I have just visited a maker of model-aircraft components. It moulds small plastic parts and assembles them at benches. It wants a micro RC servo of the 9 g class, to move the control surfaces of small aircraft and to sell under several labels: 200,000 a year.

What it must do:
- Stall torque 0.206 N m and speed 500 degrees a second at 6 V, drawing at most 3.6 W at stall. Supply is 4.8 to 6 V from the receiver.
- Hold a steady 0.7 kg pushrod pull at 10 mm radius.
- Turn 180 degrees under control, for pulses of 0.5 to 2.5 ms every 20 ms, and answer a change of 10 microseconds. It goes slack when the pulses cease. Forced by hand, it must not turn through more than 210 degrees in all.

What it must fit:
- A 23.5 x 12.5 mm cut-out, held by two 2 mm screws 28 mm apart.
- At most 19 mm behind the mounting face, 15 mm in front of it and 36 mm over the mounting ends.
- At most 10 g, complete with horn and lead.
- Horns already in the trade, with the 20-tooth micro spline, 4.6 mm across. Ours comes with a horn for 1 mm pushrod wire, which may leave to either side or either end.
- A 180 mm lead with the universal three-pole JR plug, 2.54 mm pitch, positive in the middle. A tug on the lead must not reach its connections.

It flies dry, inside a wing or fuselage, so nobody asks for waterproofing.

Two limits in the moulding shop: its tools open in one straight pull, without side slides, and it will not run ABS in sections well under a millimetre.

## Design

**Twenty newtons from a 12 mm wide box**

The 0.206 N m at stall is 20.6 N on a pushrod at 10 mm. The steady 0.7 kg is 7 N, or 0.07 N m, a third of that. Stall sizes the teeth and shafts; the steady load sizes the heating.

A 23 x 12 mm body leaves 0.25 mm a side in the cut-out. Walls of 0.9 mm leave 21.2 x 10.2 mm inside.

**A narrow window for the ratio**

The largest motor that suits this width is a bought brushed one, 10 x 8 x 12 mm, turning 18,000 rpm at 6 V. Its 10 ohms draw 0.6 A at stall. It gives 1.65 mN m, or about 1.6 behind the bridge.

Speed allows a ratio of at most 18,000 x 6 / 500 = 216. Torque, at 90% for each of four meshes, asks for at least 206 / (1.6 x 0.656) = 196. I take 47:9, 37:9, 25:8 and 21:7, which make 201.

Three meshes would need 5.9 to 1 each. On 5.8 mm centres a 7-tooth pinion then has a module of 0.24 and only about 0.12 mm of wall round the bore for a 1 mm pin. With four meshes the last pinion has module 0.4 and 0.53 mm of wall.

**Four meshes on two axes**

A new pin for each gear would put the output 5.6 + 3 x 5.8 = 23 mm from the motor, which is longer than the room. So the train folds back and forth between two axes. Gears 1 and 3 turn on an idler pin. Gear 2 turns freely on the potentiometer's shaft, below the output gear. The potentiometer lies under the output and reads it directly, so gear play does not falsify the reading.

The faces grow with the torque: 0.7, 1.2, 1.7 and 3.6 mm. With 0.3 mm between wheels the train stands 8.3 mm above its deck.

At stall the last mesh carries 206 / 4.35 = 47 N along the pitch line, 52 N along the line of action. I estimate about 85 MPa at the output gear's tooth roots, still to be tested. Plain plastics yield there, so the last two meshes are glass-filled. Gear 1 is PA6, gear 2 PBT-GF30, gear 3 PA6-GF30 and the output gear PBT-GF30. No mesh runs like on like.

The idler pin sees 52 x 6.5 x 2.1 / 8.6 = 82 N mm. On a 1 mm diameter that is about 840 MPa, so it is a hardened steel pin held at both ends.

**A case split where the work is done**

A two-part case would need a loose plate to carry the gears. Instead a middle case has the deck moulded in. Gears drop in from above, the motor enters from below, and all soldering is done from the open underside. One piece also places all three shaft positions.

Hooks beside the motor would have at most 0.1 mm to bend into. Four 1 x 18 screws pass through cover and middle case and reach 3.7 mm into the top case, where they form their own threads. Only about 0.6 mm of plastic stands beside them, and the locating lips are 0.4 mm thick. The shop rules out ABS at that size, so all three case parts are PA6-GF30.

**Where the horn's load goes**

The output gear's 4.8 mm journal runs in the top case with 0.07 mm of play. A downward push passes through the gear to the potentiometer shaft, whose collar bears on the bush. The body stands on the floor of a cup in the deck, so wiper and solder are spared.

A lug on the output gear meets two shoulders under the turret's roof at 95 degrees each way.

The horn is PA6 with four arms, so the wire can leave on any side, and holes at 6, 8 and 10 mm. Stall bends an arm at its root by 20.6 x 6.9 = 142 N mm, about 22 MPa. The arms sit 4 degrees off the case axes.

**Board and lead under the motor**

The 9.6 x 18.6 mm FR4 board is pushed home on the motor's end cap and touches no part of the case. Motor tags and potentiometer legs are soldered straight into it, which saves five loose wires. The bridge is good for 1.8 A, against 1.1 A as the motor reverses.

The lead leaves through a notch in the cover. A tongue on the middle case squeezes its 1.1 mm insulation by 0.25 mm.

**Moulds that open straight**

All eight plastic pieces made in the shop are injection moulded.
- The top case parts under its tabs, with output bore and pin socket both in the core, so their spacing does not depend on how the halves close.
- The middle case's screw passages are cored by pins that meet half way.
- The cover's core reaches out through the lead notch, which needs no slide.
- The compound gears are filled through three pin gates each, to stay round. The scars lie sunk under the wheel.
- The output gear is gated at the flat end of its lug, where the scar clears the turret's wall.

Motor, brass pinion, potentiometer, idler pin, screws and the lead with its plug are bought.

**Assembly and repair**

1. Press the potentiometer into its cup from above.
2. Press the pinion on the motor, push the motor up between its ribs, then fit the programmed board.
3. Solder tags, legs and lead.
4. Stand the idler pin in the deck and drop on gears 1, 2 and 3, then press on the output gear at neutral. Grease them.
5. Fit top case and cover, with the lead in its notch, drive four screws, then fit horn and horn screw.

With the horn and the four screws out, the top case lifts off and stripped gears can be changed without unsoldering.

**Check against the brief**

- Stall torque: 1.6 x 201 x 0.656 = 211 mN m against 206. To be tested, since the margin is gone if the meshes average 89%. The ratio must then rise toward the 216 that speed allows.
- Speed: to be tested. 18,000 x 6 / 201 = 537 degrees a second unloaded, 7% above target for bridge and friction.
- Supply: met. The logic has its own 3.3 V regulator, which keeps 4.8 - 3.3 = 1.5 V to work with at the lowest supply.
- Power at stall: to be tested. 6² / 10 = 3.6 W is right at the limit, and a winding a little under 10 ohms can exceed it, so its lowest resistance must be settled with the motor's maker before release.
- Steady 0.7 kg: to be tested. Teeth and shafts see a third of their stall load. The winding turns 0.2² x 10 = 0.4 W into heat, and its temperature is still to be measured. After 3 s of stall the control cuts back to the same 0.4 W.
- 180 degrees, 10 microseconds, slack without pulses: to be tested. The control has not yet run on its chip.
- Forced travel: 190 degrees between the stops. How hard a twist the lug bears is to be tested.
- Cut-out and screw spacing: met, 23 x 12 mm in 23.5 x 12.5, and 28 mm.
- Mounting screws: met. Holes of 2 mm would leave a 2 mm screw no clearance, so they are 2.2 mm, which still leaves (32 - 28) / 2 - 1.1 = 0.9 mm of tab outside them.
- Room: met, 16.4 of 19 mm behind the mounting face, 13.1 of 15 mm in front to the top of the horn screw, 32 of 36 mm over the tabs.
- Mass: to be tested by weighing. I estimate 9 g with lead.
- Spline: to be tested with horns from the trade; its 20 teeth and 4.6 mm agree with them.
- Lead and plug: met, 180 mm with a three-pole JR plug at 2.54 mm pitch, the positive core in the middle.
- Pushrod wire: met. Holes of 1 mm would leave a 1 mm wire no clearance and might need easing with a drill, so they are moulded at 1.1 mm, at the cost of 0.1 mm of play at the wire.
- Tug on the lead: to be tested.
- Dry use: met, without seals.
- The shop's two limits: met, with straight-pull tools and no ABS.
- Several labels: open. The case carries no maker's mark, but no label is in the model yet; on the sides it must be thinner than the 0.25 mm left in the cut-out.
- Yearly volume: to be tested at the benches, since each servo has eight joints to solder there.

Some weak spots stay open. There is no slip clutch, so a blow on the horn can strip a tooth; the maker has yet to say whether spare gears will do or a clutch must be added. Tooth backlash alone leaves about 0.6 degrees of free play at the horn, where 10 microseconds are 0.9 degrees; the play of the bearings must still be added up. The output bearing is under 0.9 mm long, and the 1.2 mm potentiometer shaft is bent at stall, as it steadies the output gear from below; wear and strength there are to be tested, and if they fall short the bearing must be made longer. There is no fuse, and whether the board must have one is also for the maker to answer.

design.py (build123d, millimetres) builds the pieces and their assembly, and ends with product, the parts list, where each made piece names the folder of its shop programs. Its other words: bodies: what moves as one, the first standing still; joins: how the copies of a body hold; joints: a tree, each at 0 in the pose drawn; stops: copies that meet at the end of a range; couples: gears, screws, belts and cables; cables: drawn only; order: each copy with the way it comes from, and how far; show: about six seconds of the product at work; stands: false if it is held, hung or bolted down; mounted: what a wall, door or bench holds; part_of: the larger machine; yearly: how many are made in a year; spec: the ratings, loads, sizes and flows of such a product; drives: what moves each axis; tools: tool points with their payload; tolerances: datums, sizes and fits that matter, by piece.

FILE: design.py
"""Micro RC servo, 9 g class: three-part case, four spur meshes, potentiometer feedback, four-arm horn."""

import math
from collections import namedtuple

from build123d import *


# Case. The lead leaves toward -y; the deck that carries the gears lies a little below the upper seam.
CASE_W, CASE_L, CASE_H = 12, 23, 25
COVER_H, MIDDLE_H = 4.9, 10.3
SEAM_Z = COVER_H + MIDDLE_H
DECK_SINK = 0.6
DECK_Z = SEAM_Z - DECK_SINK
CORNER_R, EDGE_R, BASE_EDGE_R, SEAM_BREAK = 0.6, 0.3, 0.7, 0.1
WALL = 0.9
DRAFT, INSIDE_R, BOSS_BLEND_R = 0.5, 0.25, 0.5
LEAD_IN, SMALL_LEAD_IN = 0.3, 0.15  # the lead-ins of small bores and shafts are LEAD_IN long and SMALL_LEAD_IN wide
LIP_H, LIP_PLAY, STEP_T = 0.7, 0.05, 0.45  # the middle case has a locating lip at both seams
LIP_END, REBATE_PLAY = 3.1, 0.1  # the lips stop short of the corners

# Top case, heights above the seam
ROOF_H, TURRET_H = 5.8, CASE_H - SEAM_Z
TURRET_R, LOBE_R = 5.9, 3.2
TAB_Z, TAB_T, TAB_W, TAB_SPAN, TAB_R, TAB_EDGE_R = 1.2, 1.5, 10.8, 32, 0.8, 0.25
MOUNT_D, MOUNT_PITCH = 2.2, 28  # 9 g servo mount: two 2 mm screws beside a cut-out of 23.5 x 12.5

# Case screws. They and the horn screw form their own threads, and the displaced plastic locks them.
SCREW_X, SCREW_Y = 4.8, 10.3
SCREW_HEAD_D, SCREW_HEAD_H = 1.9, 0.8
SCREW_D, SCREW_L = 1, 18
SCREW_CLEAR_D, SCREW_PILOT_D, SCREW_PILOT_DEPTH, SCREW_BOSS_R = 1.15, 0.85, 4.9, 1.25
RECESS_R, RECESS_H = 1.1, 0.9

# Gear train, from the motor to the output. The teeth are as long as the small pinions allow: contact ratios of 1.2 to 1.35,
# and 1.1 or more with every play taken up. The pinion's shift is in modules; the wheel's follows from the centres.
Mesh = namedtuple("Mesh", "module pinion wheel centres shift pinion_d wheel_d face")
MOTOR_CENTRES, CENTRES, PRESSURE_ANGLE = 5.6, 5.8, 20
MESHES = [
    Mesh(0.2, 9, 47, MOTOR_CENTRES, 0.5, 2.36, 9.6, 0.7),
    Mesh(0.25, 9, 37, CENTRES, 0.45, 2.94, 9.65, 1.2),
    Mesh(0.35, 8, 25, CENTRES, 0.3, 3.7, 9.18, 1.7),
    Mesh(0.4, 7, 21, CENTRES, 0.5, 3.88, 9.28, 3.6),
]
TIP_CLEARANCE, ROOT_ARC = 0.27, 0.3  # in modules
BACKLASH = 0.03  # of each mesh
STEPS = [mesh.wheel / mesh.pinion for mesh in MESHES]  # 201 to 1 in all
FACES = [mesh.face for mesh in MESHES]
DECK_GAP, GEAR_GAP, END_PLAY = 0.2, 0.3, 0.15  # the wheels stay apart when a stack floats up by its end play
WHEEL_Z = [DECK_GAP + GEAR_GAP * k + sum(FACES[:k]) for k in range(4)]  # undersides above the deck
TRAIN_H = WHEEL_Z[3] + FACES[3]
OUTPUT_Y = -5.5
IDLER_Y = OUTPUT_Y + CENTRES
MOTOR_Y = IDLER_Y + MOTOR_CENTRES
RUNNING_PLAY, BUSH_PLAY, SEAT_PLAY, PRESS = 0.04, 0.02, 0.01, 0.02  # on the diameter
CRUSH, BEAD_R, BEAD_ANGLES = 0.05, 0.12, (-30, -150)  # press fits in plastic grip by beads that stand this far into the part
PIN_D, PIN_L, PIN_DEPTH, PIN_END_PLAY = 1, 13, 3.3, 0.25  # the idler pin is shut in between two blind sockets, and never holds the seam open
PIN_BOSS_R, PIN_WEB_W = 1.1, 1.2
PINION_Z, PINION_H = 0.1, 1.6
GEAR_3_GROOVE = (2.1, 3.2, -0.7)  # inner radius, outer radius, depth
GATES, GATE_RADIUS, GATE_WELL_D, GATE_WELL_H = 3, 2.6, 1, 0.2  # the gates' scars lie sunk under each wheel

# Output gear
OUTPUT_GROOVE = (1.6, 2.7, 2.4)
JOURNAL_D, JOURNAL_PLAY, COLLAR_D, COLLAR_PLAY = 4.8, 0.07, 5.8, 0.2
SPLINE_TEETH, SPLINE_D, SPLINE_ROOT_D, SPLINE_L = 20, 4.6, 4.15, 2.7  # 20-tooth micro servo spline
SPLINE_GRIP = 0.04  # the horn's socket is this much smaller, and pushes on snugly
COLLAR_H = CASE_H - WALL - COLLAR_PLAY - DECK_Z - WHEEL_Z[3]  # above the wheel's underside
SPLINE_Z = CASE_H - DECK_Z + 0.1
TRAVEL, STOP_ANGLE = 90, 95  # to each side of neutral: under control, and to the stops
LUG_W, LUG_L, STOP_W, STOP_R = 2, 4.55, 1.6, 2.9  # the lug's flat end keeps its gate's scar off the turret's wall

# Horn
HORN_ANGLE = -4
HORN_HUB_D, HORN_HUB_H, HORN_T = 6.2, 1.9, 1.6
ARM_L, ARM_TIP_R, ARM_ROOT_W, ARM_BLEND_R = 10, 2.25, 5.1, 0.6
HORN_RECESS_D, HORN_RECESS_H = 4.6, 0.2
HORN_SOCKET_H, HORN_HOLE_D = 2.5, 1.9
LINK_D, LINK_RADII = 1.1, (6, 8, 10)  # for 1 mm pushrod wire
HORN_Z = SPLINE_Z + SPLINE_L - HORN_SOCKET_H
HORN_H = HORN_HUB_H + HORN_T
HORN_SCREW_HEAD_D, HORN_SCREW_HEAD_H = 3.1, 0.9
HORN_SCREW_D, HORN_SCREW_L, HORN_PILOT_D, HORN_PILOT_DEPTH = 1.7, 5, 1.45, 4.7

# Motor: it comes from below and stops under the deck, its round sides against the side walls.
NOSE_D, MOTOR_NOSE_H, POT_NOSE_H = 4, 0.8, 0.5  # bearing bushes of motor and potentiometer
MOTOR_D, MOTOR_FLATS, MOTOR_L, MOTOR_CAP = 10, 8, 11.5, 1.5
MOTOR_TAIL_D, MOTOR_TAIL_H = 3.4, 0.5  # the rear bearing makes up the length of 12
MOTOR_SHAFT_D = 1
ARMATURE_D, ARMATURE_L, AIR_GAP, COMMUTATOR_D = 6, 6, 0.2, 1.8
MOTOR_TAG, MOTOR_TAG_X = (0.2, 0.8), 3.3
MOTOR_FACE_Z = DECK_Z - WALL
RIB_H, RIB_W, RIB_PROUD, RIB_X = 3, 0.8, 0.2, 0.9
END_RIB_X, END_RIB_L = 2, 1.2

# Potentiometer: it comes from above and stands on the floor of a cup in the deck, which so takes every push on the horn.
POT_D, POT_H, POT_FLAT, POT_SINK = 9.4, 3.6, 4.1, 0.9
POT_SHAFT_D, POT_SHOULDER_D, POT_SHAFT_FLAT = 1.2, 1.7, 0.3
POT_COLLAR_D, POT_COLLAR_H = 2.8, 0.3  # the shaft's collar bears on the bush and keeps thrust off the wiper
POT_SOCKET_DEPTH, POT_FLAT_L, FLAT_RAMP = 3, 1.5, 0.5  # the shaft stays round where it enters the socket and is bent most
WIPER_D, WIPER_H, WIPER_GAP, POT_FLOOR = 6.4, 1.2, 0.05, 0.5
POT_LEG, POT_LEG_SHOULDER, POT_LEG_X, POT_LEG_PITCH = (0.3, 0.45), 1, -3.5, 1.5
POT_FACE_Z = DECK_Z - POT_SINK
CUP_DEPTH = POT_SINK + POT_H
CUP_BEAD_R, CUP_CORNER, LEG_WINDOW = 0.4, 2.6, (1.2, 4.8)
CUP_BEAD_ANGLES = (-90, 20, 160)
CUP_RELIEF_R, CUP_RELIEF_ANGLES = 0.9, (-32, -58, -122, -148)  # they core out the cup's thick corners

# Board and lead. The board is pushed home on the motor's end cap, piloted by its rear bearing, and touches no part of the case.
BOARD_W, BOARD_L, BOARD_T, BOARD_CORNER = 9.6, 18.6, 0.6, 1.7
BOARD_Z = MOTOR_FACE_Z - MOTOR_L - BOARD_T
SOLDER_TAIL, SHOULDER_GAP = 0.4, 0.3
TAG_L = BOARD_T + SOLDER_TAIL
TAG_HOLE_D, LEG_HOLE_D, TAIL_HOLE_D = 1, 0.8, 3.6
BACKING_D, BACKING_GAP = 2.4, 0.1  # a pad of the cover backs the motor's rear bearing
LEAD_PAD, LEAD_PAD_Y, LEAD_PAD_PITCH = (1, 1.8), -7.85, 1.5  # under the board, in line with the lead
CORE_D, LEAD_LIFT = 1.1, 1.1
STRAND_D, STRIP_GAP, STRIP_PITCH = 0.3, 0.2, 1.3  # the insulation ends in front of the board's edge
LEAD_Z = WALL + CORE_D / 2
LEAD_PINCH = 0.25  # the tongue squeezes the insulation, and so keeps a pull off the solder
NOTCH_W, NOTCH_DRAFT, TONGUE_SETBACK = 3.9, 2.5, 0.1
PLUG_L, PLUG_W, PLUG_T, PLUG_PITCH, PLUG_BEVEL = 14, 7.9, 2.7, 2.54, 0.6  # universal (JR) servo plug
CONTACT_L, CONTACT_W, PLUG_NOSE, PLUG_PIN = 10, 1.6, 1, 0.7  # for 0.64 mm square pins
LOOP_R, LOOP_Y, PLUG_X, PLUG_Y = 18, -93.5, 8, -60

ON_FLOOR = (Align.CENTER, Align.CENTER, Align.MIN)
HANGING = (Align.CENTER, Align.CENTER, Align.MAX)
SCREWS = [(sx * SCREW_X, sy * SCREW_Y) for sy in (-1, 1) for sx in (-1, 1)]
MOTOR_TAGS = [(side * MOTOR_TAG_X, 0) for side in (-1, 1)]
POT_LEGS = [(POT_LEG_X, k * POT_LEG_PITCH) for k in (-1, 0, 1)]
LEAD_PADS = [(k * LEAD_PAD_PITCH, LEAD_PAD_Y) for k in (-1, 0, 1)]


def level(z):
    return Plane.XY.offset(z)


def polar(radius, degrees):
    return radius * math.cos(math.radians(degrees)), radius * math.sin(math.radians(degrees))


def case_outline(z, inset=0.0):
    with BuildSketch(level(z)) as outline:
        RectangleRounded(CASE_W - 2 * inset, CASE_L - 2 * inset, max(CORNER_R - inset, 0.1))
    return outline.sketch


def room(rim, depth):
    """The inside of a case part from its rim, upward or downward, with a screw boss blended into each corner."""
    with BuildPart() as hollow:
        with BuildSketch(level(rim)) as outline:
            Rectangle(CASE_W - 2 * WALL, CASE_L - 2 * WALL)
            with Locations(*SCREWS):
                Circle(SCREW_BOSS_R, mode=Mode.SUBTRACT)
            fillet(outline.vertices(), BOSS_BLEND_R)
        extrude(amount=depth, taper=DRAFT)
        fillet(hollow.edges().group_by(Axis.Z)[-1 if depth > 0 else 0], INSIDE_R)
    return hollow.part


def turret(bottom, top, inset=0.0, edge_r=EDGE_R):
    """The turret over the output gear and the lobe over the idler pin."""
    narrowing = (top - bottom) * math.tan(math.radians(DRAFT))
    with BuildPart() as drums:
        for y, radius, turn in ((OUTPUT_Y, TURRET_R, 90), (IDLER_Y, LOBE_R, -90)):
            with Locations((0, y, bottom)):
                Cone(radius - inset, radius - inset - narrowing, top - bottom, rotation=(0, 0, turn), align=ON_FLOOR)
        fillet(drums.edges().group_by(Axis.Z)[-1], edge_r)
    return drums.part


def lip(inset, thickness, height, end=LIP_END, lead_in=0.0):
    """Four straight lengths of lip on z = 0, their outer faces inset from the case's outline."""
    with BuildPart() as lengths:
        Box(CASE_W - 2 * inset, CASE_L - 2 * inset, height, align=ON_FLOOR)
        if lead_in:
            chamfer(lengths.edges().group_by(Axis.Z)[-1], lead_in)
        Box(CASE_W - 2 * (inset + thickness), CASE_L - 2 * (inset + thickness), height, align=ON_FLOOR, mode=Mode.SUBTRACT)
        with GridLocations(CASE_W, CASE_L, 2, 2):
            Box(2 * end, 2 * end, height, align=ON_FLOOR, mode=Mode.SUBTRACT)
    return lengths.part


def rebate():
    """The room for the middle case's lip, on z = 0."""
    return lip(STEP_T, WALL, LIP_H + REBATE_PLAY, LIP_END - REBATE_PLAY)


def notch_outline(top, depth, play=0.0):
    """The lead's notch as seen on the end wall, narrowing downward from the seam at height top."""
    half, narrowing = NOTCH_W / 2 - play, depth * math.tan(math.radians(NOTCH_DRAFT))
    with BuildSketch(Plane.XZ.offset(CASE_L / 2 - WALL)) as outline:
        Polygon((-half, top), (-half + narrowing, top - depth), (half - narrowing, top - depth), (half, top), align=None)
    return outline.sketch


def involute(angle):
    return math.tan(angle) - angle


def gear_outline(mesh, is_pinion, toward, z=0.0):
    """Involute teeth with round roots. A pinion points a tooth at its mate, a wheel a gap."""
    module, pinion, wheel, centres, pinion_shift, pinion_d, wheel_d, _ = MESHES[mesh]
    angle = math.radians(PRESSURE_ANGLE)
    working = math.acos(module * (pinion + wheel) / 2 * math.cos(angle) / centres)
    wheel_shift = (involute(working) - involute(angle)) * (pinion + wheel) / 2 / math.tan(angle) - pinion_shift
    teeth, shift, tip, mate = (pinion, pinion_shift, pinion_d / 2, wheel_d / 2) if is_pinion else (wheel, wheel_shift, wheel_d / 2, pinion_d / 2)
    step = 360 / teeth
    base = module * teeth / 2 * math.cos(angle)
    root = centres - mate - TIP_CLEARANCE * module
    foot = max(base, root + ROOT_ARC * module)
    thickness = math.pi / 2 + 2 * shift * math.tan(angle) - BACKLASH / 2 / module
    first, last = (math.sqrt((radius / base) ** 2 - 1) for radius in (foot, tip))
    rolls = [math.sqrt(first**2 + (last**2 - first**2) * share) for share in (0, 0.08, 0.3, 0.62, 1)]
    flank = [(base * math.hypot(1, roll), math.degrees(thickness / teeth + involute(angle) - roll + math.atan(roll))) for roll in rolls]
    rising = [polar(radius, -half) for radius, half in flank]
    falling = [polar(radius, half) for radius, half in reversed(flank)]
    with BuildLine() as tooth:
        Spline(*rising)
        ThreePointArc(rising[-1], (tip, 0), falling[0])
        Spline(*falling)
        ThreePointArc(falling[-1], polar(root, step / 2), polar(foot, step - flank[0][1]))
    with BuildSketch(level(z)) as outline:
        with BuildLine():
            with PolarLocations(0, teeth, toward if is_pinion else toward + step / 2):
                add(tooth.line)
        make_face()
    return outline.sketch


def pinion_teeth(mesh, toward, height):
    """A pinion on z = 0. The upper ends of its teeth are chamfered, since its wheel is dropped in from there."""
    with BuildPart() as teeth:
        Cylinder(MESHES[mesh].pinion_d / 2 + SMALL_LEAD_IN, height, align=ON_FLOOR)
        chamfer(teeth.edges().group_by(Axis.Z)[-1], LEAD_IN + SMALL_LEAD_IN)
        extrude(gear_outline(mesh, True, toward), height, mode=Mode.INTERSECT)
    return teeth.part


def spline_outline(z, angle=0.0, grip=0.0):
    step = 360 / SPLINE_TEETH
    tooth = [(SPLINE_ROOT_D, -0.4), (SPLINE_D, -0.12), (SPLINE_D, 0.12), (SPLINE_ROOT_D, 0.4)]
    with BuildSketch(level(z)) as outline:
        Polygon(*[polar((d - grip) / 2, angle + step * (k + share)) for k in range(SPLINE_TEETH) for d, share in tooth], align=None)
    return outline.sketch


def groove(inner, outer, depth):
    """A ring that cores out a wheel, open at z = 0; a negative depth goes down."""
    with BuildPart() as ring:
        with BuildSketch():
            Circle(outer)
            Circle(inner, mode=Mode.SUBTRACT)
        extrude(amount=depth)
        fillet(ring.edges().group_by(Axis.Z)[-1 if depth > 0 else 0], EDGE_R)
    return ring.part


def mouth(d, up=True, width=SMALL_LEAD_IN):
    """The lead-in of a hole that opens upward or downward at z = 0."""
    with BuildPart() as cone:
        if up:
            Cone(d / 2 - width / 2, d / 2 + width, 1.5 * LEAD_IN, align=HANGING)
        else:
            Cone(d / 2 + width, d / 2 - width / 2, 1.5 * LEAD_IN, align=ON_FLOOR)
    return cone.part


def taper_end(part, end):
    """Chamfers the lowest (0) or highest (-1) face of a shaft or lead, for its way into a hole."""
    face = part.faces().filter_by(Plane.XY).sort_by(Axis.Z)[end]
    return part.chamfer(SMALL_LEAD_IN, LEAD_IN, face.outer_wire().edges(), face)


def shaft_flat(top, length):
    """What the flat takes off the end of the potentiometer's shaft, with a ramp below it."""
    with BuildPart() as flat:
        with BuildSketch(Plane.YZ):
            with Locations((POT_SHAFT_FLAT, top)):
                Polygon((0, 0), (0, -length), (POT_SHAFT_D, -length - FLAT_RAMP * POT_SHAFT_D / (POT_SHAFT_D / 2 - POT_SHAFT_FLAT)), (POT_SHAFT_D, 0), align=None)
        extrude(amount=POT_SHAFT_D, both=True)
    return flat.part


def keyed_socket():
    """The blind socket for the potentiometer's shaft, open downward at z = 0. The flat drives, three beads grip, and the ramp turns the shaft into line."""
    with BuildPart() as socket:
        with BuildSketch():
            Circle((POT_SHAFT_D - PRESS) / 2)
            with Locations(*[polar(POT_SHAFT_D / 2 - CRUSH + BEAD_R, angle) for angle in BEAD_ANGLES]):
                Circle(BEAD_R, mode=Mode.SUBTRACT)
        extrude(amount=POT_SOCKET_DEPTH)
        add(shaft_flat(POT_SOCKET_DEPTH, POT_FLAT_L), mode=Mode.SUBTRACT)
        with Locations((0, POT_SHAFT_FLAT - CRUSH + BEAD_R, POT_SOCKET_DEPTH)):
            Cylinder(BEAD_R, POT_FLAT_L - LEAD_IN, align=HANGING, mode=Mode.SUBTRACT)
        add(mouth(POT_SHAFT_D, up=False))
    return socket.part


def pot_outline(z, play=0.0):
    """The potentiometer's round body with its key flat."""
    with BuildSketch(level(z)) as outline:
        Circle((POT_D + play) / 2)
        with Locations((0, POT_FLAT + play / 2)):
            Rectangle(POT_D, POT_D, align=(Align.CENTER, Align.MIN), mode=Mode.SUBTRACT)
    return outline.sketch


def cup_pocket():
    """The potentiometer's room, hanging from z = 0: five crush beads centre it, and its legs pass through a window in the floor."""
    with BuildPart() as pocket:
        extrude(pot_outline(-CUP_DEPTH, SEAT_PLAY), CUP_DEPTH, taper=-DRAFT)
        with Locations((0, 0, -CUP_DEPTH)):
            with Locations(*[polar(POT_D / 2, angle) for angle in CUP_RELIEF_ANGLES]):
                Cone(CUP_RELIEF_R, CUP_RELIEF_R + CUP_DEPTH * math.tan(math.radians(2 * DRAFT)), CUP_DEPTH, align=ON_FLOOR)
            beads = [polar(POT_D / 2 - CRUSH + CUP_BEAD_R, angle) for angle in CUP_BEAD_ANGLES]
            beads += [(side * RIB_X, POT_FLAT - CRUSH + CUP_BEAD_R) for side in (-1, 1)]
            with Locations(*beads):
                Cylinder(CUP_BEAD_R, RIB_H, align=ON_FLOOR, mode=Mode.SUBTRACT)
        with BuildSketch(level(-CUP_DEPTH)):
            with Locations((POT_LEG_X, 0)):
                RectangleRounded(*LEG_WINDOW, EDGE_R)
        extrude(amount=-WALL)
    return pocket.part


def make_bottom_cover():
    """Origin: the middle of the underside."""
    with BuildPart() as cover:
        extrude(case_outline(COVER_H), -COVER_H, taper=DRAFT)
        chamfer(cover.edges().group_by(Axis.Z)[-1], SEAM_BREAK)
        # the room, with four corner domes that roof the screw recesses, and the pad behind the motor
        add(room(COVER_H, WALL - COVER_H), mode=Mode.SUBTRACT)
        with BuildPart() as domes:
            with Locations(*[(x, y, WALL / 2) for x, y in SCREWS]):
                Cylinder(RECESS_R + WALL, RECESS_H + WALL / 2, align=ON_FLOOR)
            fillet(domes.edges().group_by(Axis.Z)[-1], WALL - SEAM_BREAK)
            extrude(case_outline(0, WALL / 2), COVER_H, mode=Mode.INTERSECT)
        with Locations((0, MOTOR_Y, WALL)):
            Cylinder(BACKING_D / 2, MOTOR_FACE_Z - MOTOR_L - MOTOR_TAIL_H - BACKING_GAP - WALL, align=ON_FLOOR)
        # open corner recesses for the screw heads
        with BuildSketch():
            with GridLocations(2 * (SCREW_X + RECESS_R), 2 * (SCREW_Y + RECESS_R), 2, 2):
                RectangleRounded(4 * RECESS_R, 4 * RECESS_R, RECESS_R)
        extrude(amount=RECESS_H, mode=Mode.SUBTRACT)
        fillet(cover.edges().group_by(Axis.Z)[0].sort_by(SortBy.LENGTH)[-4:], BASE_EDGE_R)
        with Locations(*SCREWS):
            Cylinder(SCREW_CLEAR_D / 2, COVER_H, align=ON_FLOOR, mode=Mode.SUBTRACT)
        # rebate for the middle case's lip, and the lead's notch
        with Locations((0, 0, COVER_H - LIP_H - REBATE_PLAY)):
            add(rebate(), mode=Mode.SUBTRACT)
        extrude(notch_outline(COVER_H, COVER_H - WALL), 2 * WALL, both=True, mode=Mode.SUBTRACT)
    return cover.part


def make_middle_case():
    """Origin: the middle of the upper seam."""
    deck, under_deck = -DECK_SINK, -DECK_SINK - WALL
    cup_end = OUTPUT_Y + POT_FLAT + WALL
    near_side, far_side = (MOTOR_Y + side * (MOTOR_FLATS / 2 - CRUSH) for side in (-1, 1))
    with BuildPart() as case:
        extrude(case_outline(-MIDDLE_H), MIDDLE_H, taper=DRAFT)
        chamfer(case.edges().group_by(Axis.Z)[-1], SEAM_BREAK)
        add(room(0, deck), mode=Mode.SUBTRACT)
        add(room(-MIDDLE_H, MIDDLE_H + under_deck), mode=Mode.SUBTRACT)
        # under the deck: the idler pin's boss, and the round-nosed ribs that grip the motor and key it by its flats
        with BuildPart() as ribs:
            with BuildSketch(level(under_deck)):
                with Locations((0, cup_end - WALL)):
                    Rectangle(2 * RIB_X, near_side - RIB_PROUD - cup_end + WALL, align=(Align.CENTER, Align.MIN))
                with Locations(*[(side * RIB_X, (cup_end - WALL + near_side) / 2) for side in (-1, 1)]):
                    SlotOverall(near_side - cup_end + WALL, RIB_W, rotation=90)
                with Locations(*[(side * END_RIB_X, far_side + END_RIB_L / 2) for side in (-1, 1)]):
                    SlotOverall(END_RIB_L, RIB_W, rotation=90)
            extrude(amount=-RIB_H)
            chamfer(ribs.edges().group_by(Axis.Z)[0], LEAD_IN)
        # the potentiometer's cup, tied to three walls
        with BuildSketch(level(under_deck)) as cup:
            with Locations((0, cup_end)):
                Rectangle(CASE_W - WALL, cup_end + (CASE_L - WALL) / 2, align=(Align.CENTER, Align.MAX))
            chamfer(cup.vertices().group_by(Axis.Y)[-1], CUP_CORNER)
        extrude(amount=-CUP_DEPTH, taper=DRAFT)
        # the three shaft positions
        with Locations((0, OUTPUT_Y, deck)):
            add(cup_pocket(), mode=Mode.SUBTRACT)
        with Locations((0, MOTOR_Y, under_deck)):
            Cylinder((NOSE_D + SEAT_PLAY) / 2, WALL, align=ON_FLOOR, mode=Mode.SUBTRACT)
            add(mouth(NOSE_D + SEAT_PLAY, up=False), mode=Mode.SUBTRACT)
        with Locations((0, IDLER_Y, deck)):
            Cylinder(PIN_BOSS_R, DECK_GAP, align=ON_FLOOR)
        with Locations((0, IDLER_Y, deck + DECK_GAP)):
            Cylinder((PIN_D + SEAT_PLAY) / 2, PIN_DEPTH + DECK_GAP, align=HANGING, mode=Mode.SUBTRACT)
            add(mouth(PIN_D + SEAT_PLAY), mode=Mode.SUBTRACT)
        # screw passages, cored from both ends
        with BuildSketch(level(-MIDDLE_H / 2)):
            with Locations(*SCREWS):
                Circle(SCREW_CLEAR_D / 2)
        extrude(amount=MIDDLE_H / 2, both=True, taper=-DRAFT, mode=Mode.SUBTRACT)
        # lips for the top case and for the cover
        locating = lip(STEP_T + LIP_PLAY, WALL - STEP_T - LIP_PLAY, LIP_H, lead_in=INSIDE_R)
        add(locating)
        with Locations((0, 0, -MIDDLE_H)):
            add(locating, rotation=(180, 0, 0))
        # the tongue that closes the notch and pinches the lead
        extrude(notch_outline(-MIDDLE_H, COVER_H - WALL - CORE_D + LEAD_PINCH, LIP_PLAY), WALL - TONGUE_SETBACK)
        fillet(case.edges().filter_by(Axis.X).group_by(Axis.Z)[0], INSIDE_R)
    return case.part


def make_top_case():
    """Origin: the middle of the rim that sits on the middle case."""
    ceiling, train = TURRET_H - WALL, TRAIN_H - DECK_SINK
    with BuildPart() as case:
        extrude(case_outline(0), ROOF_H, taper=DRAFT)
        fillet(case.edges().group_by(Axis.Z)[-1], EDGE_R)
        add(turret(ROOF_H - WALL / 2, TURRET_H))
        with BuildPart() as tabs:
            with BuildSketch(level(TAB_Z)):
                RectangleRounded(TAB_W, TAB_SPAN, TAB_R)
            extrude(amount=TAB_T, taper=2 * DRAFT)
            fillet(tabs.edges().group_by(Axis.Z)[-1], TAB_EDGE_R)
            with Locations((0, 0, TAB_Z)):
                with GridLocations(0, MOUNT_PITCH, 1, 2):
                    Cylinder(MOUNT_D / 2, TAB_T, align=ON_FLOOR, mode=Mode.SUBTRACT)
        # gear room
        add(room(0, ROOF_H - WALL), mode=Mode.SUBTRACT)
        add(turret(ROOF_H - 2 * WALL, ceiling, WALL, INSIDE_R), mode=Mode.SUBTRACT)
        add(rebate(), mode=Mode.SUBTRACT)
        # the two stops that the output gear's lug meets
        with BuildSketch(level(ceiling)):
            with Locations((0, OUTPUT_Y)):
                for side in (-1, 1):
                    with Locations(Rotation(0, 0, side * STOP_ANGLE) * Pos(side * (LUG_W + STOP_W) / 2, -STOP_R)):
                        Rectangle(STOP_W, TURRET_R, align=(Align.CENTER, Align.MAX))
                Circle(TURRET_R - WALL / 2, mode=Mode.INTERSECT)
        extrude(amount=train + GEAR_GAP - ceiling)
        # socket of the idler pin, webbed to the wall that the last mesh pushes it toward
        with BuildSketch(level(ceiling)):
            with Locations((0, IDLER_Y)):
                Circle(PIN_BOSS_R)
                Rectangle(PIN_WEB_W, LOBE_R - WALL / 2, align=(Align.CENTER, Align.MIN))
        extrude(amount=train + END_PLAY - ceiling)
        with Locations((0, IDLER_Y, train + END_PLAY)):
            Cylinder((PIN_D + SEAT_PLAY) / 2, PIN_L - PIN_DEPTH + PIN_END_PLAY - TRAIN_H - END_PLAY, align=ON_FLOOR, mode=Mode.SUBTRACT)
            Cone(PIN_D / 2 + SMALL_LEAD_IN, PIN_D / 2 - SMALL_LEAD_IN, 2 * SMALL_LEAD_IN, align=ON_FLOOR, mode=Mode.SUBTRACT)
        # plain bearing of the output
        with Locations((0, OUTPUT_Y, ceiling)):
            Cylinder((JOURNAL_D + JOURNAL_PLAY) / 2, WALL, align=ON_FLOOR, mode=Mode.SUBTRACT)
            Cone(JOURNAL_D / 2 + SMALL_LEAD_IN, JOURNAL_D / 2 - SMALL_LEAD_IN, 2 * SMALL_LEAD_IN, align=ON_FLOOR, mode=Mode.SUBTRACT)
        with Locations(*SCREWS):
            Cylinder(SCREW_PILOT_D / 2, SCREW_PILOT_DEPTH, align=ON_FLOOR, mode=Mode.SUBTRACT)
            add(mouth(SCREW_PILOT_D, up=False), mode=Mode.SUBTRACT)
    return case.part


def make_motor_pinion():
    """Origin: the underside. It is pressed on flush with the end of the motor's shaft."""
    with BuildPart() as pinion:
        add(pinion_teeth(0, -90, PINION_H))
        Cylinder((MOTOR_SHAFT_D - PRESS) / 2, PINION_H, align=ON_FLOOR, mode=Mode.SUBTRACT)
    return pinion.part


def compound_gear(mesh, wheel_toward, pinion_toward, shaft_d, height, cored=None):
    """The wheel of one mesh under the pinion of the next. Origin: the wheel's underside."""
    with BuildPart() as gear:
        extrude(gear_outline(mesh, False, wheel_toward), FACES[mesh])
        with Locations((0, 0, FACES[mesh])):
            add(pinion_teeth(mesh + 1, pinion_toward, height - FACES[mesh]))
            if cored:
                add(groove(*cored), mode=Mode.SUBTRACT)
        with PolarLocations(GATE_RADIUS, GATES):
            Cone(GATE_WELL_D / 2 + GATE_WELL_H, GATE_WELL_D / 2, GATE_WELL_H, align=ON_FLOOR, mode=Mode.SUBTRACT)
        Cylinder((shaft_d + RUNNING_PLAY) / 2, height, align=ON_FLOOR, mode=Mode.SUBTRACT)
        add(mouth(shaft_d + RUNNING_PLAY, up=False), mode=Mode.SUBTRACT)
    return gear.part


def make_gear_1():
    return compound_gear(0, 90, -90, PIN_D, WHEEL_Z[2] - WHEEL_Z[0])


def make_gear_2():
    return compound_gear(1, 90, 90, POT_SHAFT_D, WHEEL_Z[3] - END_PLAY - WHEEL_Z[1])


def make_gear_3():
    return compound_gear(2, -90, -90, PIN_D, TRAIN_H - WHEEL_Z[2], GEAR_3_GROOVE)


def make_output_gear():
    """Origin: the wheel's underside."""
    shoulder = SPLINE_Z - WHEEL_Z[3]
    with BuildPart() as gear:
        extrude(gear_outline(3, False, 90), FACES[3])
        add(groove(*OUTPUT_GROOVE), mode=Mode.SUBTRACT)
        # thrust collar with the stop lug, journal and spline
        with BuildSketch(level(FACES[3])):
            Rectangle(LUG_W, LUG_L, align=(Align.CENTER, Align.MAX))
            Circle(COLLAR_D / 2)
        extrude(amount=COLLAR_H - FACES[3])
        with Locations((0, 0, COLLAR_H)):
            Cylinder(JOURNAL_D / 2, shoulder - COLLAR_H, align=ON_FLOOR)
        chamfer(gear.edges().group_by(Axis.Z)[-1], SMALL_LEAD_IN / 2)
        with BuildPart() as spline:
            with Locations((0, 0, shoulder)):
                Cylinder(JOURNAL_D / 2, SPLINE_L, align=ON_FLOOR)
            chamfer(spline.edges().group_by(Axis.Z)[-1], LEAD_IN + (JOURNAL_D - SPLINE_D) / 2)
            extrude(spline_outline(shoulder, HORN_ANGLE), SPLINE_L, mode=Mode.INTERSECT)
        with Locations((0, 0, shoulder + SPLINE_L)):
            Cylinder(HORN_PILOT_D / 2, HORN_PILOT_DEPTH, align=HANGING, mode=Mode.SUBTRACT)
            add(mouth(HORN_PILOT_D), mode=Mode.SUBTRACT)
        add(keyed_socket(), mode=Mode.SUBTRACT)
    return gear.part


def make_horn():
    """Origin: the underside of the hub."""
    lean = math.degrees(math.atan2(ARM_ROOT_W / 2 - ARM_TIP_R, ARM_L))
    side_x, side_y = polar(ARM_TIP_R, 90 - lean)
    with BuildPart() as arm:
        with BuildSketch(level(HORN_HUB_H)):
            with BuildLine():
                Polyline((ARM_L + side_x, -side_y), (0, -ARM_ROOT_W / 2), (0, ARM_ROOT_W / 2), (ARM_L + side_x, side_y))
                ThreePointArc((ARM_L + side_x, side_y), (ARM_L + ARM_TIP_R, 0), (ARM_L + side_x, -side_y))
            make_face()
        extrude(amount=HORN_T, dir=(0, 0, 1))
    with BuildPart() as horn:
        with PolarLocations(0, 4):
            add(arm.part)
        fillet(horn.edges().filter_by(Axis.Z).sort_by_distance((0, 0, HORN_H))[:4], ARM_BLEND_R)
        fillet(horn.edges().group_by(Axis.Z)[-1], EDGE_R)
        Cylinder(HORN_HUB_D / 2, HORN_HUB_H, align=ON_FLOOR)
        fillet(horn.edges().group_by(Axis.Z)[0], EDGE_R / 2)
        extrude(spline_outline(0, grip=SPLINE_GRIP), HORN_SOCKET_H, mode=Mode.SUBTRACT)
        add(mouth(SPLINE_ROOT_D, up=False, width=LEAD_IN), mode=Mode.SUBTRACT)
        with Locations((0, 0, HORN_H)):
            CounterBoreHole(HORN_HOLE_D / 2, HORN_RECESS_D / 2, HORN_RECESS_H)
            for radius in LINK_RADII:
                with PolarLocations(radius, 4):
                    Hole(LINK_D / 2)
    return horn.part


def make_control_board():
    """Origin: the middle of the underside."""
    with BuildPart() as board:
        with BuildSketch() as outline:
            Rectangle(BOARD_W, BOARD_L)
            chamfer(outline.vertices(), BOARD_CORNER)
            with Locations((0, MOTOR_Y)):
                Circle(TAIL_HOLE_D / 2, mode=Mode.SUBTRACT)
                with Locations(*MOTOR_TAGS):
                    Circle(TAG_HOLE_D / 2, mode=Mode.SUBTRACT)
            with Locations((0, OUTPUT_Y)):
                with Locations(*POT_LEGS):
                    Circle(LEG_HOLE_D / 2, mode=Mode.SUBTRACT)
        extrude(amount=BOARD_T)
    return board.part


def make_motor_can():
    """Origin: the front face. Flatted can, plastic end cap, rear bearing and two solder tags."""
    with BuildPart() as can:
        with BuildSketch():
            Circle(MOTOR_D / 2)
            Rectangle(2 * MOTOR_D, MOTOR_FLATS, mode=Mode.INTERSECT)
        extrude(amount=MOTOR_CAP - MOTOR_L)
        fillet(can.edges().group_by(Axis.Z)[-1], EDGE_R)
        with BuildSketch(level(-MOTOR_L)):
            Circle(MOTOR_D / 2 - 0.1)
            Rectangle(2 * MOTOR_D, MOTOR_FLATS - 0.2, mode=Mode.INTERSECT)
        extrude(amount=MOTOR_CAP)
        Cylinder(NOSE_D / 2, MOTOR_NOSE_H, align=ON_FLOOR)
        chamfer(can.edges().group_by(Axis.Z)[-1], SMALL_LEAD_IN)
        with Locations((0, 0, -MOTOR_L)):
            Cylinder(MOTOR_TAIL_D / 2, MOTOR_TAIL_H, align=HANGING)
        chamfer(can.edges().group_by(Axis.Z)[0], SMALL_LEAD_IN)
        with Locations((0, 0, -MOTOR_L)):
            with Locations(*MOTOR_TAGS):
                Box(*MOTOR_TAG, TAG_L, align=HANGING)
        chamfer(can.edges().group_by(Axis.Z)[0].filter_by(Axis.X), LEAD_IN)
        with Locations((0, 0, MOTOR_NOSE_H)):
            Cylinder((MOTOR_SHAFT_D + BUSH_PLAY) / 2, MOTOR_NOSE_H + MOTOR_L, align=HANGING, mode=Mode.SUBTRACT)
        with Locations((0, 0, -MOTOR_L / 2)):
            Cylinder(ARMATURE_D / 2 + AIR_GAP, MOTOR_L - 2 * WALL, mode=Mode.SUBTRACT)  # between the magnets
    return can.part


def make_motor_rotor():
    """Origin: the can's front face. Shaft, three-pole armature and commutator."""
    with BuildPart() as rotor:
        with Locations((0, 0, -MOTOR_L + SMALL_LEAD_IN)):
            Cylinder(MOTOR_SHAFT_D / 2, MOTOR_L - SMALL_LEAD_IN + WALL + PINION_Z + PINION_H, align=ON_FLOOR)
        add(taper_end(rotor.part, -1), mode=Mode.REPLACE)
        with Locations((0, 0, -MOTOR_L / 2)):
            Cylinder(COMMUTATOR_D / 2, MOTOR_L - 2 * WALL - END_PLAY)
        with BuildSketch(level(-2 * WALL)):
            Circle(ARMATURE_D / 2)
            with PolarLocations(ARMATURE_D / 2, 3):
                SlotOverall(ARMATURE_D / 2, WALL, mode=Mode.SUBTRACT)
        extrude(amount=-ARMATURE_L)
    return rotor.part


def make_potentiometer_body():
    """Origin: the front face. Round body with a key flat, a bush, and three long legs that narrow at a shoulder to enter the board."""
    to_board = POT_FACE_Z - POT_H - BOARD_Z - BOARD_T
    with BuildPart() as body:
        extrude(pot_outline(0), -POT_H)
        chamfer(body.edges().group_by(Axis.Z)[0], LEAD_IN)
        Cylinder(NOSE_D / 2, POT_NOSE_H, align=ON_FLOOR)
        with Locations((0, 0, -POT_H)):
            with Locations(*POT_LEGS):
                Box(*POT_LEG, to_board + TAG_L, align=HANGING)
                Box(POT_LEG[0], POT_LEG_SHOULDER, to_board - SHOULDER_GAP, align=HANGING)
        chamfer(body.edges().group_by(Axis.Z)[0].filter_by(Axis.X), SMALL_LEAD_IN)
        with Locations((0, 0, POT_NOSE_H)):
            Cylinder((POT_SHOULDER_D + BUSH_PLAY) / 2, POT_NOSE_H + POT_H - POT_FLOOR, align=HANGING, mode=Mode.SUBTRACT)
        with Locations((0, 0, -POT_H / 2)):
            Cylinder(WIPER_D / 2 + AIR_GAP, WIPER_H + 2 * WIPER_GAP, mode=Mode.SUBTRACT)  # over the track
    return body.part


def make_potentiometer_shaft():
    """Origin: the body's front face. The wiper's disc is inside the body, gear 2 runs above the shoulder, and the flat turns with the output gear."""
    shoulder, top = POT_SINK + WHEEL_Z[1], POT_SINK + WHEEL_Z[3] + POT_SOCKET_DEPTH
    with BuildPart() as shaft:
        with Locations((0, 0, shoulder)):
            Cylinder(POT_SHOULDER_D / 2, shoulder + POT_H - POT_FLOOR - END_PLAY, align=HANGING)
            Cylinder(POT_SHAFT_D / 2, top - shoulder, align=ON_FLOOR)
        add(taper_end(shaft.part, -1), mode=Mode.REPLACE)
        add(shaft_flat(top, POT_FLAT_L + END_PLAY), mode=Mode.SUBTRACT)
        with Locations((0, 0, POT_NOSE_H)):
            Cylinder(POT_COLLAR_D / 2, POT_COLLAR_H, align=ON_FLOOR)
        with Locations((0, 0, -POT_H / 2)):
            Cylinder(WIPER_D / 2, WIPER_H)
    return shaft.part


def make_idler_pin():
    with BuildPart() as pin:
        Cylinder(PIN_D / 2, PIN_L, align=ON_FLOOR)
        chamfer(pin.edges().filter_by(GeomType.CIRCLE), SMALL_LEAD_IN)
    return pin.part


def tapping_screw(d, length, head_d, head_h):
    """Pan head with a cross recess. Origin: the face that bears on the work."""
    with BuildPart() as screw:
        with BuildSketch(Plane.XZ):
            with BuildLine():
                Polyline((0, head_h), (0, -length), (0.1 * d, -length), (d / 2, 0.8 * d - length), (d / 2, 0), (head_d / 2, 0), (head_d / 2, 0.55 * head_h))
                TangentArc((0.3 * head_d, head_h), (head_d / 2, 0.55 * head_h), tangent=(1, -0.15))
                Line((0.3 * head_d, head_h), (0, head_h))
            make_face()
        revolve(axis=Axis.Z)
        with BuildPart(mode=Mode.SUBTRACT):
            with Locations((0, 0, head_h)):
                Cone(0.1 * head_d, 0.32 * head_d, 0.75 * head_h, align=HANGING)
            with BuildSketch():
                Rectangle(head_d, 0.14 * head_d)
                Rectangle(0.14 * head_d, head_d)
            extrude(amount=head_h, mode=Mode.INTERSECT)
    return screw.part


def make_case_screw():
    return tapping_screw(SCREW_D, SCREW_L, SCREW_HEAD_D, SCREW_HEAD_H)


def make_horn_screw():
    return tapping_screw(HORN_SCREW_D, HORN_SCREW_L, HORN_SCREW_HEAD_D, HORN_SCREW_HEAD_H)


def make_plug_housing():
    """Origin: the middle of the end that the lead enters. Two bevels key it in the receiver."""
    with BuildPart() as housing:
        Box(PLUG_W, PLUG_L, PLUG_T, align=(Align.CENTER, Align.MIN, Align.CENTER))
        chamfer(housing.edges().filter_by(Axis.Y).group_by(Axis.Z)[-1], PLUG_BEVEL)
        with GridLocations(PLUG_PITCH, 0, 3, 1):
            Box(CONTACT_W, PLUG_L - PLUG_NOSE, CONTACT_W, align=(Align.CENTER, Align.MIN, Align.CENTER), mode=Mode.SUBTRACT)
            Box(PLUG_PIN + LEAD_IN, PLUG_L, PLUG_PIN + LEAD_IN, align=(Align.CENTER, Align.MIN, Align.CENTER), mode=Mode.SUBTRACT)
            with Locations((0, PLUG_L / 2 + PLUG_NOSE)):
                Box(CONTACT_W - LEAD_IN, 2 * CONTACT_W, PLUG_T, align=ON_FLOOR, mode=Mode.SUBTRACT)  # latch windows
    return housing.part


def make_plug_contact():
    """Origin: the crimped end."""
    with BuildPart() as contact:
        Box(CONTACT_W, CONTACT_L, CONTACT_W, align=(Align.CENTER, Align.MIN, Align.CENTER))
        with Locations((0, CONTACT_L)):
            Box(PLUG_PIN, 0.6 * CONTACT_L, PLUG_PIN, align=(Align.CENTER, Align.MAX, Align.CENTER), mode=Mode.SUBTRACT)
    return contact.part


CONTACT_Y = PLUG_Y + PLUG_L - PLUG_NOSE - CONTACT_L
STRIP_Y = -BOARD_L / 2 - STRIP_GAP

# The middle of the flat lead, from the end of its insulation out through the notch and round the loop to the plug: x, y, z, heading, pitch of the cores
LEAD_WAY = [
    (0, STRIP_Y, LEAD_Z, -90, STRIP_PITCH),
    (0, -CASE_L / 2, LEAD_Z - LEAD_PINCH / 2, -90, CORE_D),
    (-0.5, -20, LEAD_LIFT, -90, CORE_D),
    (-0.3, -46, LEAD_LIFT, -90, CORE_D),
    (-LOOP_R / 2, -70, CORE_D / 2, -120, CORE_D),
    (PLUG_X / 2 - LOOP_R, LOOP_Y, CORE_D / 2, -90, CORE_D),
    (PLUG_X / 2, LOOP_Y - LOOP_R, CORE_D / 2, 0, CORE_D),
    (PLUG_X / 2 + LOOP_R, LOOP_Y, CORE_D / 2, 90, CORE_D),
    (PLUG_X + LOOP_R / 3, PLUG_Y - 15, CORE_D / 2, 130, CORE_D),
    (PLUG_X, PLUG_Y, PLUG_T / 2, 90, PLUG_PITCH),
    (PLUG_X, CONTACT_Y, PLUG_T / 2, 90, PLUG_PITCH),
]


def lead_core(k, finish):
    """Core k (-1, 0 or 1) of the lead."""
    through = []
    for x, y, z, heading, pitch in LEAD_WAY:
        across_x, across_y = polar(k * pitch, heading + 90)
        through.append(["case", [x + across_x, y + across_y, z], [*polar(1, heading), 0]])
    return {"d": CORE_D, "finish": finish, "through": through}


def lead_strand(k):
    """The tinned end of core k: it runs straight on under the board, and is soldered flat to its pad."""
    ends = [(LEAD_PAD_PITCH, LEAD_PAD_Y + LEAD_PAD[1] / 4, BOARD_Z - STRAND_D / 2), (STRIP_PITCH, STRIP_Y, LEAD_Z)]
    return {"d": STRAND_D, "finish": "tin", "through": [["case", [k * pitch, y, z], [0, -1, 0]] for pitch, y, z in ends]}

if __name__ == "__main__":
    case_screw, plug_contact = make_case_screw(), make_plug_contact()
    assembly = Compound(children=[
        Location((0, 0, SEAM_Z)) * make_middle_case(),  # Middle case-1
        Location((0, 0, SEAM_Z)) * make_top_case(),  # Top case-1
        Location((0, 0, 0)) * make_bottom_cover(),  # Bottom cover-1
        *[Location((x, y, RECESS_H), (180, 0, 0)) * case_screw for x, y in SCREWS],  # Case screw
        Location((0, MOTOR_Y, MOTOR_FACE_Z)) * make_motor_can(),  # Motor can-1
        Location((0, MOTOR_Y, MOTOR_FACE_Z)) * make_motor_rotor(),  # Motor rotor-1
        Location((0, MOTOR_Y, DECK_Z + PINION_Z)) * make_motor_pinion(),  # Motor pinion-1
        Location((0, OUTPUT_Y, POT_FACE_Z)) * make_potentiometer_body(),  # Potentiometer body-1
        Location((0, OUTPUT_Y, POT_FACE_Z)) * make_potentiometer_shaft(),  # Potentiometer shaft-1
        Location((0, 0, BOARD_Z)) * make_control_board(),  # Control board-1
        Location((0, IDLER_Y, DECK_Z - PIN_DEPTH)) * make_idler_pin(),  # Idler pin-1
        Location((0, IDLER_Y, DECK_Z + WHEEL_Z[0])) * make_gear_1(),  # Gear 1-1
        Location((0, OUTPUT_Y, DECK_Z + WHEEL_Z[1])) * make_gear_2(),  # Gear 2-1
        Location((0, IDLER_Y, DECK_Z + WHEEL_Z[2])) * make_gear_3(),  # Gear 3-1
        Location((0, OUTPUT_Y, DECK_Z + WHEEL_Z[3])) * make_output_gear(),  # Output gear-1
        Location((0, OUTPUT_Y, DECK_Z + HORN_Z), (0, 0, HORN_ANGLE)) * make_horn(),  # Horn-1
        Location((0, OUTPUT_Y, DECK_Z + HORN_Z + HORN_H - HORN_RECESS_H), (0, 0, HORN_ANGLE)) * make_horn_screw(),  # Horn screw-1
        Location((PLUG_X, PLUG_Y, PLUG_T / 2)) * make_plug_housing(),  # Plug housing-1
        *[Location((PLUG_X + k * PLUG_PITCH, CONTACT_Y, PLUG_T / 2)) * plug_contact for k in (-1, 0, 1)],  # Plug contact
    ])

MOTOR = "micro brushed DC motor M10, 10 x 8 x 12, 6 V, 18000 rpm, 10 ohm, stall 0.6 A and 1.65 mN m, shaft 1"
POTENTIOMETER = "servo potentiometer 5k linear, 9.4 mm, 210 deg, hardened steel D shaft 1.2 with thrust collar"
PLUG = "universal (JR) servo plug, 3 poles, 2.54 mm pitch, 3 A, crimped on a flat lead of 180 mm"
CASE_FINISH, GEAR_FINISH = "#38393b plastic", "#f1efe8 plastic"
UP, DOWN = [0, 0, 1], [0, 0, -1]
CASE_SCREWS = [f"Case screw-{k + 1}" for k in range(len(SCREWS))]
LINK_X, LINK_Y = polar(LINK_RADII[-1], HORN_ANGLE)
LINK_AT = [LINK_X, OUTPUT_Y + LINK_Y, DECK_Z + HORN_Z + HORN_H - HORN_T / 2]
STALL_TORQUE = 0.206  # N m at 6 V: the motor's 1.6 mN m behind the bridge, through 201 to 1 at 90% a mesh, gives 0.21
GEAR_BORE, SEAT_BORE, JOURNAL_BAND, SHAFT_PLACE = [-0.03, 0.035], [-0.035, 0.04], [-0.04, 0.035], 0.11  # the gear train's bores are held as close as a mould can

product = {
    "name": "Micro RC servo, 9 g",
    "yearly": 200000,
    "pieces": {
        # glass-filled nylon, as in the better servo cases: the shop moulds no ABS as thin as the lips and the 0.6 beside the corner screws
        "Top case": {"folder": "top_case", "material": "PA6-GF30", "finish": CASE_FINISH},
        "Middle case": {"folder": "middle_case", "material": "PA6-GF30", "finish": CASE_FINISH},
        "Bottom cover": {"folder": "bottom_cover", "material": "PA6-GF30", "finish": CASE_FINISH},
        "Gear 1": {"folder": "gear_1", "material": "PA6", "finish": GEAR_FINISH},
        # the last two meshes are glass-filled: their roots see 70 to 85 MPa at stall, where plain plastics yield
        "Gear 2": {"folder": "gear_2", "material": "PBT-GF30", "finish": GEAR_FINISH},
        "Gear 3": {"folder": "gear_3", "material": "PA6-GF30", "finish": GEAR_FINISH},
        "Output gear": {"folder": "output_gear", "material": "PBT-GF30", "finish": GEAR_FINISH},
        "Horn": {"folder": "horn", "material": "PA6", "finish": "#e6e6e2 plastic"},
        "Control board": {"folder": "control_board", "material": "FR4", "finish": "green"},
        "Motor can": {"bought": MOTOR, "material": "steel", "finish": "zinc steel", "grams": 2.3},
        "Motor rotor": {"bought": MOTOR, "material": "steel", "finish": "steel", "grams": 0.7},
        "Motor pinion": {"bought": "motor pinion, brass, module 0.2, 9 teeth, long addendum, bore 0.98, 1.6 long", "material": "brass", "finish": "brass", "grams": 0.028},
        "Potentiometer body": {"bought": POTENTIOMETER, "material": "PBT-GF30", "finish": "black plastic", "grams": 0.55},
        "Potentiometer shaft": {"bought": POTENTIOMETER, "material": "hardened steel", "finish": "steel", "grams": 0.12},
        "Idler pin": {"bought": "hardened and ground steel pin 1 h6 x 13, length within 0.1", "material": "hardened steel", "finish": "steel", "grams": 0.08},
        "Case screw": {"bought": "TAPPING 1x18", "finish": "nickel"},
        "Horn screw": {"bought": "thread-forming screw 1.7 x 5, low pan head, cross recess", "material": "steel", "finish": "nickel", "grams": 0.12,
                       "threads": [{"male": True, "d": HORN_SCREW_D, "pitch": -0.64, "from": [0, 0, 0], "to": [0, 0, -HORN_SCREW_L]}]},
        "Plug housing": {"bought": PLUG, "material": "PA6", "finish": "black plastic", "grams": 0.2},
        "Plug contact": {"bought": PLUG, "material": "phosphor bronze", "finish": "gold", "grams": 0.06},
    },
    "bodies": {
        "case": ["Middle case-1"],
        "rotor": ["Motor rotor-1", "Motor pinion-1"],
        "gear 1": ["Gear 1-1"],
        "gear 2": ["Gear 2-1"],
        "gear 3": ["Gear 3-1"],
        "output": ["Output gear-1", "Potentiometer shaft-1", "Horn-1", "Horn screw-1"],
    },
    "joins": [
        ["Motor pinion-1", "Motor rotor-1", "press"],
        ["Horn-1", "Output gear-1", "press"],
        # these three are keyed by a flat and grip by beads or ribs, not all round; the motor's bush only pilots in the deck
        ["Motor can-1", "Middle case-1", "press"],
        ["Potentiometer body-1", "Middle case-1", "press"],
        ["Output gear-1", "Potentiometer shaft-1", "press"],
        # soldered at the tags and the legs only; the lead's three cores are soldered in too
        ["Motor can-1", "Control board-1", "solder"],
        ["Potentiometer body-1", "Control board-1", "solder"],
    ],
    "joints": [
        # the output's range is the controller's; a hand can turn it on to the stops
        {"name": "output", "type": "hinge", "on": "case", "moves": "output", "at": [0, OUTPUT_Y, CASE_H - WALL / 2], "axis": UP, "range": [-TRAVEL, TRAVEL]},
        {"name": "gear 3", "type": "hinge", "on": "case", "moves": "gear 3", "at": [0, IDLER_Y, DECK_Z + WHEEL_Z[2] + FACES[2]], "axis": UP},
        # gear 2 runs on the potentiometer's shaft, which turns with the output; its angle is given against the case
        {"name": "gear 2", "type": "hinge", "on": "case", "moves": "gear 2", "at": [0, OUTPUT_Y, DECK_Z + WHEEL_Z[1] + FACES[1]], "axis": UP},
        {"name": "gear 1", "type": "hinge", "on": "case", "moves": "gear 1", "at": [0, IDLER_Y, DECK_Z + WHEEL_Z[0] + FACES[0]], "axis": UP},
        {"name": "rotor", "type": "hinge", "on": "case", "moves": "rotor", "at": [0, MOTOR_Y, MOTOR_FACE_Z], "axis": UP},
    ],
    "stops": [{"joint": "output", "at": side * STOP_ANGLE, "between": ["Output gear-1", "Top case-1"]} for side in (-1, 1)],
    "couples": [
        {"follows": "gear 3", "drive": "output", "ratio": -STEPS[3], "between": ["Gear 3-1", "Output gear-1"]},
        {"follows": "gear 2", "drive": "gear 3", "ratio": -STEPS[2], "between": ["Gear 2-1", "Gear 3-1"]},
        {"follows": "gear 1", "drive": "gear 2", "ratio": -STEPS[1], "between": ["Gear 1-1", "Gear 2-1"]},
        {"follows": "rotor", "drive": "gear 1", "ratio": -STEPS[0], "between": ["Motor pinion-1", "Gear 1-1"]},
    ],
    "drives": [{"joint": "output", "by": ["Motor can-1", "Motor rotor-1"], "rated": 0.07, "peak": STALL_TORQUE, "speed": 500, "brake": False}],
    "tools": [{"on": "Horn-1", "at": LINK_AT, "payload_kg": 0.7}],
    # Supply: 4.8 to 6 V from the receiver, 0.6 A at stall and 1.1 A as the motor reverses, on the red core (J1.2); the black core (J1.1) is ground.
    # Logic: 3.3 V, 3 mA, from regulator U3, for controller U1, the logic of bridge U2 and the potentiometer's track.
    # Demand: a pulse every 20 ms on the white core (J1.3), through R1 to U1, 0.5 to 2.5 ms for the whole travel; without pulses the bridge lets go.
    # Motor: bridge U2 (1.8 A) to M1, whose two tags are soldered into the board. The winding's 10 ohms set the stall torque,
    # and after 3 s of stall U1 cuts the drive to a third, 0.4 W, until the horn moves again.
    # Feedback: the potentiometer's three legs are soldered into the board at RV1, its wiper to U1's converter.
    # There is no brake, fan, fuse or stop button.
    "cables": [lead_core(-1, "black plastic"), lead_core(0, "#c8202c plastic"), lead_core(1, "white plastic"), *[lead_strand(k) for k in (-1, 0, 1)]],
    "order": [
        {"put": ["Middle case-1"]},
        {"put": ["Potentiometer body-1", "Potentiometer shaft-1"], "from": UP, "travel": 16},
        {"group": "motor", "steps": [{"put": ["Motor can-1", "Motor rotor-1"]}, {"put": ["Motor pinion-1"], "from": UP, "travel": 3}]},
        {"put": ["@motor"], "from": DOWN, "travel": 18},  # its marked tag toward +x
        {"put": ["Control board-1"], "from": DOWN, "travel": 24},  # already programmed through its test pads
        # the plug comes crimped on its lead; strands, tags and legs are now all soldered from the open underside
        {"put": ["Plug housing-1", "Plug contact-1", "Plug contact-2", "Plug contact-3"], "from": UP, "travel": 10},
        {"put": ["Idler pin-1"], "from": UP, "travel": 8},
        {"put": ["Gear 1-1"], "from": UP, "travel": 16},
        {"put": ["Gear 2-1"], "from": UP, "travel": 20},
        {"put": ["Gear 3-1"], "from": UP, "travel": 24},
        {"put": ["Output gear-1"], "from": UP, "travel": 29},  # at neutral; teeth and shafts are then greased
        {"put": ["Top case-1"], "from": UP, "travel": 44},
        {"put": ["Bottom cover-1"], "from": DOWN, "travel": 34},
        {"put": CASE_SCREWS, "from": DOWN, "travel": 55},
        {"put": ["Horn-1"], "from": UP, "travel": 50},
        {"put": ["Horn screw-1"], "from": UP, "travel": 56},
    ],
    "show": [
        {"move": {"output": 45}, "seconds": 0.8},
        {"move": {"output": -45}, "seconds": 1.2},
        {"move": {"output": TRAVEL}, "seconds": 1.4},
        {"move": {"output": -TRAVEL}, "seconds": 1.8},
        {"move": {"output": 0}, "seconds": 1},
    ],
    "tolerances": {
        # both cases are measured from the idler pin's socket, since every mesh has a gear on that pin
        "Middle case": {"datums": [[SCREW_X, -SCREW_Y + WALL, 0], [0, IDLER_Y, -DECK_SINK - WALL], [0, MOTOR_Y, -DECK_SINK - WALL / 3]],
                        "features": [{"at": [0, IDLER_Y, -DECK_SINK - WALL], "size": SEAT_BORE},
                                     {"at": [0, MOTOR_Y, -DECK_SINK - WALL / 3], "size": SEAT_BORE, "position": SHAFT_PLACE},
                                     {"at": [0, OUTPUT_Y, -DECK_SINK - CUP_DEPTH / 2], "position": SHAFT_PLACE}]},
        "Top case": {"datums": [[SCREW_X, -SCREW_Y + WALL, 0], [0, IDLER_Y, TURRET_H - WALL], [0, OUTPUT_Y, TURRET_H - WALL / 2]],
                     "features": [{"at": [0, IDLER_Y, TURRET_H - WALL], "size": SEAT_BORE},
                                  {"at": [0, OUTPUT_Y, TURRET_H - WALL / 2], "size": SEAT_BORE, "position": SHAFT_PLACE}]},
        "Output gear": {"features": [{"at": [0, 0, FACES[0]], "size": SEAT_BORE},
                                     {"at": [JOURNAL_D / 2, 0, CASE_H - WALL / 2 - DECK_Z - WHEEL_Z[3]], "size": JOURNAL_BAND}]},
        **{name: {"features": [{"at": [0, 0, FACES[0]], "size": GEAR_BORE}]} for name in ("Gear 1", "Gear 2", "Gear 3")},
    },
    "part_of": "model aircraft",
    "stands": False,  # in use it hangs in a cut-out, screwed down by its tabs
    "mounted": ["Top case-1"],
    # the 9 g include about 1 g of lead; watts and loads are those at stall
    "spec": {"grams": 9, "volts": 6, "watts": 3.6, "mates": [["Top case-1", f"holes {MOUNT_PITCH}"]],
             "loads": [{"joint": "output", "newton_metres": STALL_TORQUE},
                       {"on": "Horn-1", "newtons": 1000 * STALL_TORQUE / LINK_RADII[-1], "way": [*polar(1, HORN_ANGLE + 90), 0], "at": LINK_AT}]},
}
